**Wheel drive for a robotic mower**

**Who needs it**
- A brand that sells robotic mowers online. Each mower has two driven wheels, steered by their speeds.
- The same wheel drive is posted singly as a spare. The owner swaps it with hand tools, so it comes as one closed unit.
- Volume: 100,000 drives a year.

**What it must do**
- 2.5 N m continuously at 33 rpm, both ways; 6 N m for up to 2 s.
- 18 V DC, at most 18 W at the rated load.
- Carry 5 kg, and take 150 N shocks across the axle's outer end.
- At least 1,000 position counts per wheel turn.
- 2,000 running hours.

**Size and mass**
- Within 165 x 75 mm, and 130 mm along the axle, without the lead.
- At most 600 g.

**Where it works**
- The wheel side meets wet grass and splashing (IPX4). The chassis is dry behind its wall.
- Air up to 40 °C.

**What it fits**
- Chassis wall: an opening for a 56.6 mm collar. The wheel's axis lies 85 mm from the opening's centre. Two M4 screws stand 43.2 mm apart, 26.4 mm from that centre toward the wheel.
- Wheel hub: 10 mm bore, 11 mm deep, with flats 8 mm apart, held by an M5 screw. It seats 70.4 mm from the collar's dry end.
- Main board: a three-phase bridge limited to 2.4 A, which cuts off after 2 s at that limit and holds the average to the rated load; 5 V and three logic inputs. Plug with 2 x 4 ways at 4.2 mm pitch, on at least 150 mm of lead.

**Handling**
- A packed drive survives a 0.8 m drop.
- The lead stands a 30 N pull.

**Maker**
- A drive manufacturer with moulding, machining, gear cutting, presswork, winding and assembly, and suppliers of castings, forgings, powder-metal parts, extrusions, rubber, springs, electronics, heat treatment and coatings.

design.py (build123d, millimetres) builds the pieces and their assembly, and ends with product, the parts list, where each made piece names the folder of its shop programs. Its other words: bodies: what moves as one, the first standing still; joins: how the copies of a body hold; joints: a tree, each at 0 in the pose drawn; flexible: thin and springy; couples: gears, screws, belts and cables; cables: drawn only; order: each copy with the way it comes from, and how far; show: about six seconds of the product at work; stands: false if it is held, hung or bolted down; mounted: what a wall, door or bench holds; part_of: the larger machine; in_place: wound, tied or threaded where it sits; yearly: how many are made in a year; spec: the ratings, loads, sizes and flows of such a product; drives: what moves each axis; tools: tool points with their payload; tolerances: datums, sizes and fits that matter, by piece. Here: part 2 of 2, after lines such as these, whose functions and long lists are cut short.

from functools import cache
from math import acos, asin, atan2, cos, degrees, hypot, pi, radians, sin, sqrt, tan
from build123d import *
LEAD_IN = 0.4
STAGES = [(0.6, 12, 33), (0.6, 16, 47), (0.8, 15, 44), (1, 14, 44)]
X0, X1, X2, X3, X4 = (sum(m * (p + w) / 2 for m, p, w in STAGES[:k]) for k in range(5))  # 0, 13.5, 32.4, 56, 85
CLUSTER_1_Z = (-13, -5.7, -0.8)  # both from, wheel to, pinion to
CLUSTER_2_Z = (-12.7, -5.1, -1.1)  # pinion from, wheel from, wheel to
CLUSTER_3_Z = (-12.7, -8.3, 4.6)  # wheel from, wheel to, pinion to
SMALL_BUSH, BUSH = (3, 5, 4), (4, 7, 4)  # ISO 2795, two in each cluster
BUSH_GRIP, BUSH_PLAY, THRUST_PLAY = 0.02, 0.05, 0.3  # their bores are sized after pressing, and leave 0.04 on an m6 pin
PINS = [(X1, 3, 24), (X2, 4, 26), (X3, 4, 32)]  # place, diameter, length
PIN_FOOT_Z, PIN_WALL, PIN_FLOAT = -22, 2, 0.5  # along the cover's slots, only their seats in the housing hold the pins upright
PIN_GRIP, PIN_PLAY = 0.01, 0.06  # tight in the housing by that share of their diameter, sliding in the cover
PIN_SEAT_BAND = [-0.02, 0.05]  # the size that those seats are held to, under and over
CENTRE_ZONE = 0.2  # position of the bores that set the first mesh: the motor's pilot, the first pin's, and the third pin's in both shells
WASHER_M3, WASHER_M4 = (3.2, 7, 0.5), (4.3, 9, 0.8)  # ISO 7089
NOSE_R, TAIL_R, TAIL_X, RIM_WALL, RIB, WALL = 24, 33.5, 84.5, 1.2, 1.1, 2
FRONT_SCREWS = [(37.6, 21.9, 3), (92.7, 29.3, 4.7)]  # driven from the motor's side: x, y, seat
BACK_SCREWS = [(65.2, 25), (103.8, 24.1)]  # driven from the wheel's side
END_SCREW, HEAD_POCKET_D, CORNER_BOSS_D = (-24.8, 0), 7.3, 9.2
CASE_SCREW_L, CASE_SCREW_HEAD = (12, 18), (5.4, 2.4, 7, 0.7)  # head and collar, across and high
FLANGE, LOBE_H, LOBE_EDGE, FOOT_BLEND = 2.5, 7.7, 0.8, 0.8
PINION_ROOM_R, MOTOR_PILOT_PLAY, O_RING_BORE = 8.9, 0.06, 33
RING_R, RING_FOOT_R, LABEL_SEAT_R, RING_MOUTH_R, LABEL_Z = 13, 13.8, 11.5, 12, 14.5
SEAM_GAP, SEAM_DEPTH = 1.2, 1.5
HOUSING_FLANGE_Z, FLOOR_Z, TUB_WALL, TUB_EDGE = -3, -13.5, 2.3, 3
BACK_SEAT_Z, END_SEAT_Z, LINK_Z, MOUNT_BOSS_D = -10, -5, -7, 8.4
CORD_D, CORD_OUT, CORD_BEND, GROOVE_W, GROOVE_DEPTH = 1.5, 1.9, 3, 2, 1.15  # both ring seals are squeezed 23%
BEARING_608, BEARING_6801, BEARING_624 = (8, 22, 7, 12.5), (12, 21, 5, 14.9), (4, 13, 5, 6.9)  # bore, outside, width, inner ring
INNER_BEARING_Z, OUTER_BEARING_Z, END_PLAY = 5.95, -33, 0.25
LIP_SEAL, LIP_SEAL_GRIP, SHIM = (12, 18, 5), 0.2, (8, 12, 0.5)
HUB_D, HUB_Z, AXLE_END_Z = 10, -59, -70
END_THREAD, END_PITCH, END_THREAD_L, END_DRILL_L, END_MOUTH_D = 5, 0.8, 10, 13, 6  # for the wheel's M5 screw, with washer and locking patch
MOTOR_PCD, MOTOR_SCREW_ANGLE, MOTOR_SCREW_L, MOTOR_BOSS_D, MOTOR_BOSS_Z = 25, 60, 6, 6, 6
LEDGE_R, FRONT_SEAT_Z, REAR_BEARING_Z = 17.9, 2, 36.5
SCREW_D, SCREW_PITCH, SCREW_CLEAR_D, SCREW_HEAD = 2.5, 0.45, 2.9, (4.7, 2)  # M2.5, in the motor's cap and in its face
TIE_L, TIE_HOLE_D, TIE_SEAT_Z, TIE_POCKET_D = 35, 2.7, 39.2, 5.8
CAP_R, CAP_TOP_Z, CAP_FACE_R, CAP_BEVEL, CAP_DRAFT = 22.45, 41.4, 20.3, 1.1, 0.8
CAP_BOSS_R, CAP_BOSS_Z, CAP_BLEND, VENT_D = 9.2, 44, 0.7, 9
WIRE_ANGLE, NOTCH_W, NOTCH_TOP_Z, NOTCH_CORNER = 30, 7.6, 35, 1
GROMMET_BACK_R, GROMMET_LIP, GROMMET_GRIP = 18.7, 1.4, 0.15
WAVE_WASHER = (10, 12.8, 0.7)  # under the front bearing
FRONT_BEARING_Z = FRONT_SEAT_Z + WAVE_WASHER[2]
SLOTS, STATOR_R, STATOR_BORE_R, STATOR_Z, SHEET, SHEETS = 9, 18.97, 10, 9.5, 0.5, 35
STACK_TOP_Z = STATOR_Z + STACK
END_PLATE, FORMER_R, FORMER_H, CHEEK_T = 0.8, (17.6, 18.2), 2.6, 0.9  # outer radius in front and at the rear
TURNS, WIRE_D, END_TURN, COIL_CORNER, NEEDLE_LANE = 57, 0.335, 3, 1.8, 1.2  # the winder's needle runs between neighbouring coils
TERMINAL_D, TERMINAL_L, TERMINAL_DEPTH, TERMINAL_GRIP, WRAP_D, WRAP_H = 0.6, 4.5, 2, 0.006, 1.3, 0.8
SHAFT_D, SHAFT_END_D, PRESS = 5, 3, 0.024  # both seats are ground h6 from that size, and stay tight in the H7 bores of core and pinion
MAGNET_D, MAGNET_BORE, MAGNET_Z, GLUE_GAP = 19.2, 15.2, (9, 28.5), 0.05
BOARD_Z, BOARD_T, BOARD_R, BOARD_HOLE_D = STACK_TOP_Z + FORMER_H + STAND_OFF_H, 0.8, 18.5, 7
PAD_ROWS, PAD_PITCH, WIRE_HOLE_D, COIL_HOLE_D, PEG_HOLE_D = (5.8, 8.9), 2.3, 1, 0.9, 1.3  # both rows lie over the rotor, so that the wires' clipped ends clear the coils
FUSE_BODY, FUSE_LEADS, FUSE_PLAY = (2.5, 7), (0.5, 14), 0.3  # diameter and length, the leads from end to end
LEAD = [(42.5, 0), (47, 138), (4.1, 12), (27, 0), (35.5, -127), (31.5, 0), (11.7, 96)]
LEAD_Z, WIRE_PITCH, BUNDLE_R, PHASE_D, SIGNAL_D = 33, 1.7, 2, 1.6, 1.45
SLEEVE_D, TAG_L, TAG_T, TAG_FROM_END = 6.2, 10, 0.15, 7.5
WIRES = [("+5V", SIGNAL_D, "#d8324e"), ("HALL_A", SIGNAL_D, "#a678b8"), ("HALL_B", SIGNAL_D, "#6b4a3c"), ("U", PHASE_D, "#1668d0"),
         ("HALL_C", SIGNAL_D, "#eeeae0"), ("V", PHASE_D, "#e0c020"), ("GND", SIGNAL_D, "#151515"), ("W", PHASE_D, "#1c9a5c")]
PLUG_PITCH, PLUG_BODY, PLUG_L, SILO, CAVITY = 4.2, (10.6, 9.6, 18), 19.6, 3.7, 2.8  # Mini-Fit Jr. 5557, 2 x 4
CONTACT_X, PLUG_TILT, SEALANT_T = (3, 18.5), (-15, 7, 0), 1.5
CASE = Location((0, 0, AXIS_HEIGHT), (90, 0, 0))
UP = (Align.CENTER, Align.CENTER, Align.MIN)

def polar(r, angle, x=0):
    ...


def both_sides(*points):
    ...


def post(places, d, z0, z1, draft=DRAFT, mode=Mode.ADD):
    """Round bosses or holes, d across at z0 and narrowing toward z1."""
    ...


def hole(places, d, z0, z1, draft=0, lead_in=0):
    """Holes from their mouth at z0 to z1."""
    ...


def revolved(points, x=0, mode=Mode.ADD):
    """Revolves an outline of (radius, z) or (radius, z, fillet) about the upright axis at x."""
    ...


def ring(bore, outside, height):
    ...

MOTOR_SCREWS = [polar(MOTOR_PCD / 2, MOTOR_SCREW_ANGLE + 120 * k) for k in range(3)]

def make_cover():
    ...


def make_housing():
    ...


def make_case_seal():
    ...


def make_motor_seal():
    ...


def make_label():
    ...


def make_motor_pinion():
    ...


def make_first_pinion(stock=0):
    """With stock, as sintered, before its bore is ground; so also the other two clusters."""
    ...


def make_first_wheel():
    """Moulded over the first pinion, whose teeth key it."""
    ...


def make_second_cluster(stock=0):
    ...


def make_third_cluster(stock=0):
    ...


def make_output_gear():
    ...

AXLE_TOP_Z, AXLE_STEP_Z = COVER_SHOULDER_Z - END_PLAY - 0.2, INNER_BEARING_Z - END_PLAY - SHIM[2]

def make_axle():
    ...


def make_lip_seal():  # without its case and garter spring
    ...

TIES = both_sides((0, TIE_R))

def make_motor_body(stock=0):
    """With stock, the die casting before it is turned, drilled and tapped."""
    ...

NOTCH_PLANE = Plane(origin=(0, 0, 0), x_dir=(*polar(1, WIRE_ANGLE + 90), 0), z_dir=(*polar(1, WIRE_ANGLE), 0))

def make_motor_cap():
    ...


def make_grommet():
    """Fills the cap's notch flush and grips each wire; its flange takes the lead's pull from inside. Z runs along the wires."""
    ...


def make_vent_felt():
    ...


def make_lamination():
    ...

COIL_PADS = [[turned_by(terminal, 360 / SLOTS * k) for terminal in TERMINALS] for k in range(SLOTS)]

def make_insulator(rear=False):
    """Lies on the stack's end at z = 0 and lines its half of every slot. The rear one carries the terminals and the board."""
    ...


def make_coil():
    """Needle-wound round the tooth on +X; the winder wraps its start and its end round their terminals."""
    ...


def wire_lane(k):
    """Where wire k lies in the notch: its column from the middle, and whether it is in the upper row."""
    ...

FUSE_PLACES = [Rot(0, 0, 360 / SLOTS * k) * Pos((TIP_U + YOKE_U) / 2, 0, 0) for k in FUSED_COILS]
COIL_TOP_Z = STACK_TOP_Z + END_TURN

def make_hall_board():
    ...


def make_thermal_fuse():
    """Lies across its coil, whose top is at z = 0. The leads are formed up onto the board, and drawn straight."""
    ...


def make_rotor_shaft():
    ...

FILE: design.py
def make_rotor_core(bore=SHAFT_D, lead_in=LEAD_IN):
    with BuildPart() as core:
        post([(0, 0)], MAGNET_BORE - 2 * GLUE_GAP, *MAGNET_Z, draft=0)
        hole([(0, 0)], bore, *MAGNET_Z, lead_in=lead_in)
    return core.part


# ---------------------------------------------------------------- standard parts
def make_bearing_rings(size):  # without cage and seals
    bore, outside, width, race = size
    with BuildPart() as inner:
        add(ring(bore, race, width))
        with Locations((0, 0, width / 2)):
            Torus(race / 2 + 0.4, 0.85, mode=Mode.SUBTRACT)  # raceway
    with BuildPart() as outer:
        add(ring(race + 0.6, outside, width))
        chamfer(outer.edges().filter_by(GeomType.CIRCLE).group_by(SortBy.RADIUS)[-1], 0.3)
        with Locations((0, 0, width / 2)):
            Torus(race / 2 + 0.4, 0.83)  # the row of balls
    return inner.part, outer.part


def make_pin(d, length, point=0.1):
    with BuildPart() as pin:
        Cylinder(d / 2, length, align=UP)
        chamfer(pin.edges().filter_by(GeomType.CIRCLE), d * point)
    return pin.part


def make_bush(size):
    """As fitted, with the bore that the sizing mandrel leaves."""
    with BuildPart() as bush:
        add(ring(size[0] + BUSH_PLAY, size[1] + BUSH_GRIP, size[2]))
        chamfer(bush.edges().filter_by(GeomType.CIRCLE), 0.25)
    return bush.part


def make_screw(d, length, head_d, head_h, collar_d=0, collar_h=0):
    """A pan head with a cross recess, on a collar if it has one."""
    with BuildPart() as screw:
        collar = [(collar_d / 2, 0), (collar_d / 2, collar_h), (head_d / 2, collar_h)] if collar_d else [(head_d / 2, 0)]
        revolved([(0, -length), (d * 0.38, -length), (d / 2, d * 0.12 - length), (d / 2, 0), *collar, (head_d / 2, head_h, head_h / 2), (0, head_h)])
        for plane in (Plane.XZ, Plane.YZ):
            with BuildSketch(plane):
                Polygon((-d / 2, head_h), (-d / 6, head_h * 0.3), (d / 6, head_h * 0.3), (d / 2, head_h), align=None)
            extrude(amount=d / 9, both=True, mode=Mode.SUBTRACT)
    return screw.part


# ---------------------------------------------------------------- lead
def lead_at(run, share=1):
    """Place and heading on the lead's centre line, so far through that run."""
    x, y, heading = 0, 0, radians(WIRE_ANGLE)
    for length, turn in [*LEAD[:run], (LEAD[run][0] * share, LEAD[run][1] * share)]:
        turn = radians(turn)
        chord = 2 * length / turn * sin(turn / 2) if turn else length
        x, y, heading = x + chord * cos(heading + turn / 2), y + chord * sin(heading + turn / 2), heading + turn
    return Location((x, y, LEAD_Z), degrees(heading))


PLUG_PLACE = lead_at(6) * Rot(*PLUG_TILT)
PLUG_WAYS = [(side * PLUG_PITCH / 2, row * PLUG_PITCH) for side, row in ((1, 0.5), (1, 1.5), (-1, 1.5), (-1, 0.5), (-1, -0.5), (-1, -1.5), (1, -1.5), (1, -0.5))]


def make_plug():
    """Mates along +X; its latch is on +Y."""
    length, width, height = PLUG_BODY
    with BuildPart() as plug:
        with BuildSketch(Plane.YZ):
            RectangleRounded(width, height, 0.4)
        extrude(amount=length)
        with BuildSketch(Plane.YZ):
            RectangleRounded(width + 1.2, height + 1, 0.4)
        extrude(amount=1)
        with BuildSketch(Plane.YZ.offset(length)) as silos:
            with Locations(*PLUG_WAYS):
                Rectangle(SILO, SILO)
            keyed = [(y - SILO / 2, z + side * SILO / 2) for y, z in PLUG_WAYS[::2] for side in (1, -1)]
            chamfer([silos.vertices().sort_by_distance(corner)[0] for corner in keyed], 0.6)
        extrude(amount=PLUG_L - length)
        with BuildSketch(Plane.YZ):
            with Locations(*PLUG_WAYS):
                Rectangle(CAVITY, CAVITY)
        extrude(amount=PLUG_L, mode=Mode.SUBTRACT)
        with BuildSketch(Plane.XY):
            with Locations((0, width / 2)):
                Polygon((7.6, 0), (9.4, 0), (9.4, 1.6), (14.2, 1.6), (14.2, 0.3), (15.6, 0.3), (17.2, 2), (16.8, 3.1), (1.6, 3.4), (1.6, 1.6), (7.6, 1.6), align=None)
        extrude(amount=1.7, both=True)
    return plug.part


def make_plug_sealant():
    """A bead over the plug's back, round all eight wires."""
    with BuildPart() as bead:
        with BuildSketch(Plane.YZ):
            RectangleRounded(*PLUG_BODY[1:], 2)
        extrude(amount=-SEALANT_T)
        fillet(bead.faces().sort_by(Axis.X)[0].edges(), 0.8 * SEALANT_T)
        with BuildSketch(Plane.YZ):
            with Locations(*PLUG_WAYS):
                Circle(PHASE_D / 2)
        extrude(amount=-SEALANT_T, mode=Mode.SUBTRACT)
    return bead.part


def make_contact():
    with BuildPart() as contact:
        with BuildSketch(Plane.YZ.offset(CONTACT_X[0])):
            Rectangle(CAVITY, CAVITY)
        extrude(amount=5)
        with BuildSketch(Plane.YZ.offset(CONTACT_X[0] + 5)):
            Rectangle(CAVITY - 0.9, CAVITY - 0.9)
            Rectangle(CAVITY - 1.6, CAVITY - 1.6, mode=Mode.SUBTRACT)
        extrude(amount=CONTACT_X[1] - CONTACT_X[0] - 5)
    return contact.part


def world(x, y, z):
    return [round(v, 3) for v in (CASE * Pos(x, y, z)).position]


def cable(d, colour, stations):
    through = [["case", world(*s.position), [round(v, 3) for v in (CASE * s).x_axis.direction]] for s in stations]
    return {"d": d, "finish": f"{colour} plastic", "through": through}


SLEEVED = [lead_at(run, share) for run, share in ((1, 1), (2, 1), (3, 1), (4, 0.25), (4, 0.5), (4, 0.75), (4, 1), (5, 1))]


def wire(k):
    """Wire k, from its pad through the grommet, half a twist and the sleeve to its contact."""
    column, upper = wire_lane(k)
    d = WIRES[k][1]
    on_board = BOARD_Z + BOARD_T + d / 2 - LEAD_Z
    level = WIRE_PITCH / 2 * (1 if upper else -1)
    radial = lambda r: lead_at(0, r / LEAD[0][0])
    bundle = lambda twist: polar(BUNDLE_R, 22.5 + 45 * k + twist)
    stations = [radial(PAD_ROWS[not upper]) * Pos(0, column * PAD_PITCH, on_board) * Rot(0, -45 * upper, 0)]
    if upper:
        stations.append(radial(PAD_ROWS[1] + 1) * Pos(0, column * PAD_PITCH, level))
    stations += [radial(r) * Pos(0, column * WIRE_PITCH, level) for r in (GROMMET_BACK_R, CAP_R + 1)]
    stations.append(lead_at(0, 0.9) * Pos(0, *bundle(0)))
    stations += [lead_at(1, n / 6) * Pos(0, *bundle(36 * n)) for n in range(1, 5)]
    stations += [place * Pos(0, *bundle(180)) for place in (lead_at(1, 5 / 6), *SLEEVED)]
    stations += [PLUG_PLACE * Pos(x, *PLUG_WAYS[(k + 4) % 8]) for x in (-SEALANT_T, CONTACT_X[0])]
    return cable(d, WIRES[k][2], stations)


if __name__ == "__main__":
    def at(x, y, z, turn=0, flip=False):
        return CASE * Location((x, y, z), turn) * Rot(180 * flip, 0, 0)

    lamination, coil, terminal, contact = make_lamination(), make_coil(), make_pin(TERMINAL_D, TERMINAL_L, 0.3), make_contact()
    thermal_fuse = make_thermal_fuse()
    inner_624, outer_624 = make_bearing_rings(BEARING_624)
    inner_608, outer_608 = make_bearing_rings(BEARING_608)
    inner_6801, outer_6801 = make_bearing_rings(BEARING_6801)
    small_washer, washer, small_bush, bush = ring(*WASHER_M3), ring(*WASHER_M4), make_bush(SMALL_BUSH), make_bush(BUSH)
    short_screw, long_screw = (make_screw(3, length, *CASE_SCREW_HEAD) for length in CASE_SCREW_L)
    motor_screw, cap_screw = (make_screw(SCREW_D, length, *SCREW_HEAD) for length in (MOTOR_SCREW_L, TIE_L))
    assembly = Compound(children=[
        CASE * make_housing(),  # Housing-1
        CASE * make_cover(),  # Cover-1
        at(0, 0, CORD_D / 2 - GROOVE_DEPTH) * make_case_seal(),  # Case seal-1
        at(0, 0, FLANGE - GROOVE_DEPTH + CORD_D / 2) * make_motor_seal(),  # Motor seal-1
        at(X4, 0, LABEL_Z) * make_label(),  # Label-1
        *[at(x, side * y, seat, 20) * short_screw for x, y, seat in FRONT_SCREWS for side in (1, -1)],  # Case screw
        at(*END_SCREW, END_SEAT_Z, flip=True) * short_screw,  # Case screw-5
        *[at(*place, BACK_SEAT_Z, flip=True) * long_screw for place in both_sides(*BACK_SCREWS)],  # Long case screw
        CASE * make_motor_body(),  # Motor body-1
        CASE * make_motor_cap(),  # Motor cap-1
        CASE * Location(NOTCH_PLANE) * make_grommet(),  # Grommet-1
        at(0, 0, CAP_BOSS_Z) * make_vent_felt(),  # Vent felt-1
        *[at(*place, TIE_SEAT_Z, 20) * cap_screw for place in TIES],  # Cap screw
        *[at(*place, 0, flip=True) * motor_screw for place in MOTOR_SCREWS],  # Motor screw
        *[at(0, 0, STATOR_Z + k * SHEET) * lamination for k in range(SHEETS)],  # Lamination
        at(0, 0, STATOR_Z, flip=True) * make_insulator(),  # Insulator-1
        at(0, 0, STACK_TOP_Z) * make_insulator(rear=True),  # Rear insulator-1
        *[at(*place, STACK_TOP_Z + FORMER_H - TERMINAL_DEPTH) * terminal for pair in COIL_PADS for place in pair],  # Terminal pin
        *[at(0, 0, 0, 360 / SLOTS * k) * coil for k in range(SLOTS)],  # Coil
        at(0, 0, BOARD_Z) * make_hall_board(),  # Hall board-1
        *[CASE * place * Pos(0, 0, COIL_TOP_Z) * thermal_fuse for place in FUSE_PLACES],  # Thermal fuse
        CASE * make_rotor_shaft(),  # Rotor shaft-1
        CASE * make_rotor_core(),  # Rotor core-1
        at(0, 0, MAGNET_Z[0]) * ring(MAGNET_BORE, MAGNET_D, MAGNET_Z[1] - MAGNET_Z[0]),  # Magnet ring-1
        *[at(0, 0, z) * inner_624 for z in (FRONT_BEARING_Z, REAR_BEARING_Z)],  # Motor bearing inner ring
        *[at(0, 0, z) * outer_624 for z in (FRONT_BEARING_Z, REAR_BEARING_Z)],  # Motor bearing outer ring
        at(0, 0, FRONT_SEAT_Z) * ring(*WAVE_WASHER),  # Wave washer-1
        CASE * make_motor_pinion(),  # Motor pinion-1
        at(X1, 0, 0) * make_first_pinion(),  # First pinion-1
        at(X1, 0, 0) * make_first_wheel(),  # First gear wheel-1
        at(X2, 0, 0) * make_second_cluster(),  # Second cluster gear-1
        at(X3, 0, 0) * make_third_cluster(),  # Third cluster gear-1
        *[at(X1, 0, z) * small_bush for z in (CLUSTER_1_Z[0], CLUSTER_1_Z[2] - SMALL_BUSH[2])],  # Small bush
        *[at(x, 0, z) * bush for x, zs in ((X2, CLUSTER_2_Z), (X3, CLUSTER_3_Z)) for z in (zs[0], zs[2] - BUSH[2])],  # Bush
        at(X4, 0, 0) * make_output_gear(),  # Output gear-1
        at(X1, 0, PIN_FOOT_Z) * make_pin(*PINS[0][1:]),  # First pin-1
        at(X2, 0, PIN_FOOT_Z) * make_pin(*PINS[1][1:]),  # Second pin-1
        at(X3, 0, PIN_FOOT_Z) * make_pin(*PINS[2][1:]),  # Third pin-1
        *[at(X1, 0, z) * small_washer for z in (CLUSTER_1_Z[0] - WASHER_M3[2], CLUSTER_1_Z[2] + THRUST_PLAY)],  # Small thrust washer
        *[at(x, 0, z) * washer for x, zs in ((X2, CLUSTER_2_Z), (X3, CLUSTER_3_Z)) for z in (zs[0] - WASHER_M4[2], zs[2] + THRUST_PLAY)],  # Thrust washer
        at(X4, 0, 0) * make_axle(),  # Axle-1
        at(X4, 0, AXLE_STEP_Z) * ring(*SHIM),  # Shim-1
        at(X4, 0, INNER_BEARING_Z) * inner_608,  # Cover bearing inner ring-1
        at(X4, 0, INNER_BEARING_Z) * outer_608,  # Cover bearing outer ring-1
        at(X4, 0, OUTER_BEARING_Z) * inner_6801,  # Wheel bearing inner ring-1
        at(X4, 0, OUTER_BEARING_Z) * outer_6801,  # Wheel bearing outer ring-1
        at(X4, 0, OUTER_BEARING_Z - LIP_SEAL[2] - 0.5) * make_lip_seal(),  # Lip seal-1
        CASE * lead_at(5) * Pos(-TAG_FROM_END, 0, 0) * Rot(0, -90, 0) * ring(SLEEVE_D, SLEEVE_D + 2 * TAG_T, TAG_L),  # Tag-1
        CASE * PLUG_PLACE * make_plug(),  # Plug-1
        CASE * PLUG_PLACE * make_plug_sealant(),  # Plug sealant-1
        *[CASE * PLUG_PLACE * Pos(0, *way) * contact for way in PLUG_WAYS],  # Plug contact
    ])


def copies(name, count):
    return [f"{name}-{k + 1}" for k in range(count)]


def made(folder, material, finish):
    return {"folder": folder, "material": material, "finish": finish}


def case_screw(length):
    return {"bought": f"collar pan head screw for plastics, PWA 3 x {length}, black zinc", "material": "steel", "finish": "blackened steel",
            "threads": [{"male": True, "d": 3, "pitch": -1.1, "from": [0, 0, 0], "to": [0, 0, -length]}]}


def locked_screw(length, threaded, finish):
    return {"bought": f"pan head screw DIN 7985 M{SCREW_D} x {length}, cross recess, with a locking patch", "material": "steel", "finish": finish,
            "threads": [{"male": True, "d": SCREW_D, "pitch": SCREW_PITCH, "from": [0, 0, threaded - length], "to": [0, 0, -length]}]}


def hardened_pin(k):
    return {"bought": f"hardened and ground dowel pin ISO 8734, {PINS[k][1]} x {PINS[k][2]}", "material": "bearing steel 100Cr6", "finish": "steel"}


def oiled_bush(size):
    return {"bought": f"oil-filled sintered bronze bush ISO 2795, {size[0]} x {size[1]} x {size[2]}", "material": "sintered bronze", "finish": "bronze"}


def sealed_bearing(number, size, grams):
    return {"bought": f"ball bearing {number}-2RS, {size[0]} x {size[1]} x {size[2]}", "material": "bearing steel 100Cr6", "finish": "steel", "grams": grams}


def put(names, side, travel):
    return {"put": [names] if isinstance(names, str) else names, "from": side, "travel": travel}


def bushed(pair):
    """Presses a cluster's bushes in from both ends; a mandrel pushed through both then sizes their bores in line."""
    return [put(pair[0], WHEEL_SIDE, 8), put(pair[1], MOTOR_SIDE, 8)]


def hinge(name, x):
    return {"name": name, "type": "hinge", "on": "case", "moves": name, "at": world(x, 0, 0), "axis": WHEEL_SIDE}


MOTOR_SIDE, WHEEL_SIDE = [0, -1, 0], [0, 1, 0]
BLACK = "#1d1d20 plastic"
PLUG = "Mini-Fit Jr. 5557 plug, 2 x 4 ways at 4.2 mm, with tinned crimp sockets, 9 A"
SHAFTS = ["rotor", "first cluster", "second cluster", "third cluster", "axle"]
MESHES = [("Motor pinion-1", "First gear wheel-1"), ("First pinion-1", "Second cluster gear-1"),
          ("Second cluster gear-1", "Third cluster gear-1"), ("Third cluster gear-1", "Output gear-1")]
BUSHES = [copies("Small bush", 2), ["Bush-1", "Bush-2"], ["Bush-3", "Bush-4"]]
JOINT_FACE = [X0, NOSE_R - 2 * SEAM_DEPTH, 0]
GEAR_PINS, TERMINAL_PINS = ["First pin-1", "Second pin-1", "Third pin-1"], copies("Terminal pin", 2 * SLOTS)

product = {
    "name": "Robotic mower wheel drive, 18 V",
    "yearly": 100000,
    "part_of": "robotic mower",
    "stands": False,
    "mounted": ["Cover-1"],
    "pieces": {
        "Housing": made("housing", "PBT-GF30", BLACK),
        "Cover": made("cover", "PBT-GF30", BLACK),
        "Case seal": made("case_seal", "rubber NBR", "black rubber"),
        "Label": made("label", "PET", "#e4e6e8 plastic"),
        "Motor body": made("motor_body", "aluminium A380", "#202023 paint"),
        "Motor cap": made("motor_cap", "PBT-GF30", "#232327 plastic"),
        "Grommet": made("grommet", "rubber NBR", "black rubber"),
        "Vent felt": made("vent_felt", "felt", "#ddd6c4 felt"),
        "Lamination": made("lamination", "electrical steel M400-50A", "steel"),
        "Insulator": made("insulator", "PA6-GF30", "#e6dcc0 plastic"),
        "Rear insulator": made("rear_insulator", "PA6-GF30", "#e6dcc0 plastic"),
        "Hall board": made("hall_board", "FR4", "green"),
        "Rotor shaft": made("rotor_shaft", "stainless steel 420", "steel"),
        "Rotor core": made("rotor_core", "sintered steel", "steel"),
        "Motor pinion": made("motor_pinion", "alloy steel 42CrMo4", "steel"),
        "First pinion": made("first_pinion", "sintered steel", "steel"),
        "First gear wheel": made("first_wheel", "acetal (POM)", "white plastic"),
        "Second cluster gear": made("second_cluster", "sintered steel", "steel"),
        "Third cluster gear": made("third_cluster", "sintered steel", "steel"),
        "Output gear": made("output_gear", "sintered steel", "steel"),
        "Axle": made("axle", "stainless steel 420", "steel"),
        "Coil": {"bought": f"self-bonding enamelled copper wire {WIRE_D} mm, class F, wound as a motor coil of {TURNS} turns", "material": "copper", "finish": "copper", "grams": 2.3},
        "Terminal pin": {"bought": f"tinned terminal pin {TERMINAL_D} x {TERMINAL_L}, pointed, with a barbed foot", "material": "phosphor bronze", "finish": "tin"},
        "Thermal fuse": {"bought": f"thermal fuse 145 C, 3 A, ceramic body {FUSE_BODY[0]} x {FUSE_BODY[1]}, tinned copper leads", "material": "copper", "finish": "tin", "grams": 0.1},
        "Magnet ring": {"bought": "bonded NdFeB rotor magnet ring, 6 poles, 19.2 x 15.2 x 19.5", "material": "neodymium", "finish": "dark grey paint", "grams": 12.6},
        "Motor bearing inner ring": sealed_bearing("624", BEARING_624, 0.9),
        "Motor bearing outer ring": sealed_bearing("624", BEARING_624, 2.2),
        "Cover bearing inner ring": sealed_bearing("608", BEARING_608, 3.6),
        "Cover bearing outer ring": sealed_bearing("608", BEARING_608, 8.4),
        "Wheel bearing inner ring": sealed_bearing("6801", BEARING_6801, 2.1),
        "Wheel bearing outer ring": sealed_bearing("6801", BEARING_6801, 4.2),
        "Wave washer": {"bought": "wave washer 10 x 12.8 for bearing preload, 1.3 free", "material": "spring steel", "finish": "steel", "grams": 0.1},
        "Lip seal": {"bought": "radial shaft seal 12 x 18 x 5, NBR", "material": "rubber NBR", "finish": "black rubber", "grams": 1.5},
        "Motor seal": {"bought": f"ORING {O_RING_BORE}x{CORD_D}"},
        "Shim": {"bought": "shim washer 8 x 12 x 0.5", "material": "steel", "finish": "steel"},
        "Small bush": oiled_bush(SMALL_BUSH),
        "Bush": oiled_bush(BUSH),
        "First pin": hardened_pin(0),
        "Second pin": hardened_pin(1),
        "Third pin": hardened_pin(2),
        "Small thrust washer": {"bought": "ISO7089 M3"},
        "Thrust washer": {"bought": "ISO7089 M4"},
        "Case screw": case_screw(CASE_SCREW_L[0]),
        "Long case screw": case_screw(CASE_SCREW_L[1]),
        "Motor screw": locked_screw(MOTOR_SCREW_L, MOTOR_SCREW_L, "zinc steel"),
        "Cap screw": locked_screw(TIE_L, 10, "nickel"),
        "Tag": {"bought": "self-adhesive cable marker, 10 mm wide", "material": "PVC", "finish": "white plastic", "flexible": True},
        "Plug": {"bought": PLUG, "material": "PA6", "finish": "#dcd8cc plastic"},
        "Plug sealant": {"bought": "hot-melt adhesive for electronics, white", "material": "polyamide", "finish": "#e6e2d6 plastic", "grams": 0.2},
        "Plug contact": {"bought": PLUG, "material": "brass C260", "finish": "tin", "grams": 0.13},  # sold apart as 5556, and latched in by a barb
    },
    "bodies": {
        "case": ["Housing-1", "Cover-1"],
        "rotor": ["Rotor shaft-1", "Rotor core-1", "Magnet ring-1", "Motor pinion-1", *copies("Motor bearing inner ring", 2)],
        "first cluster": ["First pinion-1", "First gear wheel-1", *BUSHES[0]],
        "second cluster": ["Second cluster gear-1", *BUSHES[1]],
        "third cluster": ["Third cluster gear-1", *BUSHES[2]],
        "axle": ["Axle-1", "Output gear-1", "Shim-1", "Cover bearing inner ring-1", "Wheel bearing inner ring-1"],
    },
    "joins": [
        *[[a, b, "glue"] for a, b in zip(copies("Lamination", SHEETS), copies("Lamination", SHEETS)[1:])],  # dots of adhesive, laid as the stack is built
        *[[sheet, "Motor body-1", "glue"] for sheet in copies("Lamination", SHEETS)],
        *[[pin, "Rear insulator-1", "press"] for pin in TERMINAL_PINS],
        *[[pin, f"Coil-{k // 2 + 1}", "solder"] for k, pin in enumerate(TERMINAL_PINS)],
        *[[pin, "Hall board-1", "solder"] for pin in TERMINAL_PINS],
        *[[fuse, "Hall board-1", "solder"] for fuse in copies("Thermal fuse", 2)],
        ["Rotor core-1", "Rotor shaft-1", "press"],
        ["Magnet ring-1", "Rotor core-1", "glue"],
        ["Motor pinion-1", "Rotor shaft-1", "press"],
        ["Motor bearing inner ring-1", "Rotor shaft-1", "press"],
        ["Motor bearing outer ring-2", "Motor cap-1", "press"],
        ["First gear wheel-1", "First pinion-1", "overmould"],
        *[[sleeve, gear, "press"] for pair, (gear, _) in zip(BUSHES, MESHES[1:]) for sleeve in pair],
        *[[pin, "Housing-1", "press"] for pin in GEAR_PINS],
        ["Cover bearing outer ring-1", "Cover-1", "press"],
        ["Wheel bearing outer ring-1", "Housing-1", "press"],
        ["Lip seal-1", "Housing-1", "press"],
        ["Label-1", "Cover-1", "glue"],
        ["Vent felt-1", "Motor cap-1", "glue"],
        ["Plug sealant-1", "Plug-1", "glue"],
    ],
    # Both shells are measured from the joint and the third pin; their core pins are set from the first shots
    "tolerances": {
        "Cover": {"datums": [JOINT_FACE, [X3, 0, LOBE_H], [X1, (PINS[0][1] + PIN_PLAY) / 2, FLANGE / 2]],
                  "features": [{"at": [x, 0, z], "position": CENTRE_ZONE} for x, z in ((X0, FLANGE / 2), (X3, LOBE_H))]},
        "Housing": {"datums": [JOINT_FACE, [X3, 0, FLOOR_Z - WALL], [X1, 0, FLOOR_Z - WALL]],
                    "features": [*[{"at": [x, 0, FLOOR_Z - WALL], "size": PIN_SEAT_BAND, "position": CENTRE_ZONE} for x in (X1, X3)],
                                 {"at": [X2, 0, FLOOR_Z - WALL], "size": PIN_SEAT_BAND}]},
    },

    "joints": [hinge(name, x) for name, x in zip(SHAFTS, (X0, X1, X2, X3, X4))],
    "couples": [{"follows": SHAFTS[k], "drive": SHAFTS[k + 1], "ratio": -STAGES[k][2] / STAGES[k][1], "between": list(MESHES[k])} for k in (3, 2, 1, 0)],
    # 0.0493 N m/A and 3.45 ohm between phases: 0.91 A gives 0.042 N m at the pinion and 2480 rpm, which is 2.5 N m at 33 rpm through 74.5:1 at 80%.
    # The copper then loses 2.9 W cold, and settles near 110 C in air of 40 C. At 2.4 A the wheel gets 6.9 N m cold and 6.2 N m hot.
    "drives": [{"joint": "axle", "by": ["Coil-1", "Magnet ring-1"], "rated": 2.5, "peak": 6, "speed": 200, "brake": False}],
    "tools": [{"on": "Axle-1", "at": world(X4, 0, (HUB_Z + AXLE_END_Z) / 2), "payload_kg": 5}],  # one wheel's share of the mower
    # 18 V from the mower's three-phase bridge, 1 A rated and limited to 2.4 A: wires U, V, W (22 AWG) to the board and its nine coils in star, U and W through a thermal fuse each.
    # 5 V, 18 mA from the mower's main board: wires +5V and GND (24 AWG) to three Hall latches, which answer on HALL_A, HALL_B and HALL_C.
    # The mower's stop, lift and tilt switches disable that bridge; it also brakes the motor.
    # The controller shuts it off after 2 s at the limit (a blocked wheel; the coils gain 9 K), and holds the r.m.s. current over a minute to the rating.
    "cables": [*[wire(k) for k in range(len(WIRES))], cable(SLEEVE_D, "#242122", SLEEVED)],
    "order": [
        {"group": "stator", "steps": [
            {"put": ["Lamination-1"]},
            *[put(sheet, MOTOR_SIDE, 5) for sheet in copies("Lamination", SHEETS)[1:]],
            put("Insulator-1", WHEEL_SIDE, 12),
            put("Rear insulator-1", MOTOR_SIDE, 12),
            put(TERMINAL_PINS, MOTOR_SIDE, 6),
            *[{"put": [winding], "in_place": "wound"} for winding in copies("Coil", SLOTS)],  # then bonded by a pulse of current, and the wraps dip-soldered
            put("Hall board-1", MOTOR_SIDE, 10),  # with its wires soldered in and clipped to 1 mm; the pegs lead it onto the terminals
            put(copies("Thermal fuse", 2), MOTOR_SIDE, 10)]},  # held down on their coils; a cold clamp on each lead keeps the solder's heat from the fuse
        {"group": "rotor", "steps": [
            {"put": ["Rotor shaft-1"]},
            put("Rotor core-1", MOTOR_SIDE, 35),
            put(["Motor bearing inner ring-1", "Motor bearing outer ring-1"], WHEEL_SIDE, 22),
            put("Motor pinion-1", WHEEL_SIDE, 10),  # with the shaft's bare end on the anvil; its tips pass the wave washer and the body's hole
            put("Magnet ring-1", MOTOR_SIDE, 35)]},
        {"group": "cap", "steps": [{"put": ["Motor cap-1"]}, put(["Motor bearing inner ring-2", "Motor bearing outer ring-2"], WHEEL_SIDE, 18)]},
        {"group": "motor", "steps": [
            {"put": ["Motor body-1"]},
            put("Wave washer-1", MOTOR_SIDE, 30),
            put("@rotor", MOTOR_SIDE, 45),
            put("@stator", MOTOR_SIDE, 40),
            put("Grommet-1", MOTOR_SIDE, 15),  # threaded onto the wires before their contacts are crimped
            put("@cap", MOTOR_SIDE, 20),
            put(copies("Cap screw", 2), MOTOR_SIDE, 42),
            put("Vent felt-1", MOTOR_SIDE, 5)]},
        {"group": "cover", "steps": [
            {"put": ["Cover-1"]},
            put(["Cover bearing inner ring-1", "Cover bearing outer ring-1"], WHEEL_SIDE, 25),
            put("Motor seal-1", MOTOR_SIDE, 20),
            put("@motor", MOTOR_SIDE, 32),
            put(copies("Motor screw", 3), WHEEL_SIDE, 22)]},
        {"group": "first cluster", "steps": [{"put": ["First pinion-1"]}, put("First gear wheel-1", WHEEL_SIDE, 10), *bushed(BUSHES[0])]},  # the wheel is moulded on, not pushed on
        {"group": "second cluster", "steps": [{"put": ["Second cluster gear-1"]}, *bushed(BUSHES[1])]},
        {"group": "third cluster", "steps": [{"put": ["Third cluster gear-1"]}, *bushed(BUSHES[2])]},
        {"put": ["Housing-1"]},
        put("Lip seal-1", MOTOR_SIDE, 45),
        put(["Wheel bearing inner ring-1", "Wheel bearing outer ring-1"], MOTOR_SIDE, 40),
        put(GEAR_PINS, MOTOR_SIDE, 25),  # pressed to the floors of their bores
        put(["Small thrust washer-1", "Thrust washer-1", "Thrust washer-3"], MOTOR_SIDE, 26),
        put("@first cluster", MOTOR_SIDE, 25),  # teeth and pins get 4 g of grease, which isn't drawn
        put("@third cluster", MOTOR_SIDE, 26),
        put("@second cluster", MOTOR_SIDE, 26),
        put(["Small thrust washer-2", "Thrust washer-2", "Thrust washer-4"], MOTOR_SIDE, 15),
        put("Axle-1", MOTOR_SIDE, 85),  # a flush fitting sleeve over the hub's seat carries the seal's lip onto the track
        put("Output gear-1", MOTOR_SIDE, 20),
        put("Shim-1", MOTOR_SIDE, 10),
        put("Case seal-1", MOTOR_SIDE, 20),
        put("@cover", MOTOR_SIDE, 28),  # sinks on its dowels with no press, while the axle is rocked to mesh the pinion
        put(copies("Case screw", 4), MOTOR_SIDE, 55),
        put(["Case screw-5", *copies("Long case screw", 4)], WHEEL_SIDE, 85),
        put("Label-1", MOTOR_SIDE, 35),
        {"put": ["Tag-1"], "in_place": "wound"},
        put(["Plug-1", *copies("Plug contact", 8)], [0, 0, 1], 30),  # each contact is crimped to its wire and pushed into the plug from behind
        {"put": ["Plug sealant-1"], "in_place": "poured"},
    ],
    "show": [{"move": {"axle": 360}, "seconds": 3, "steady": True}, {"move": {"axle": 180}, "seconds": 1.5}, {"move": {"axle": 360}, "seconds": 1.5}],
    "spec": {
        "grams": 496,
        "volts": 18,
        "watts": 18,
        "mates": [["Axle-1", f"M{END_THREAD}"]],
        "loads": [{"on": "Axle-1", "newtons": 150, "way": [0, 0, 1], "at": world(X4, 0, AXLE_END_Z)}, {"joint": "axle", "newton_metres": 6}],  # a shock, and a wheel blocked at the rated peak
    },
}
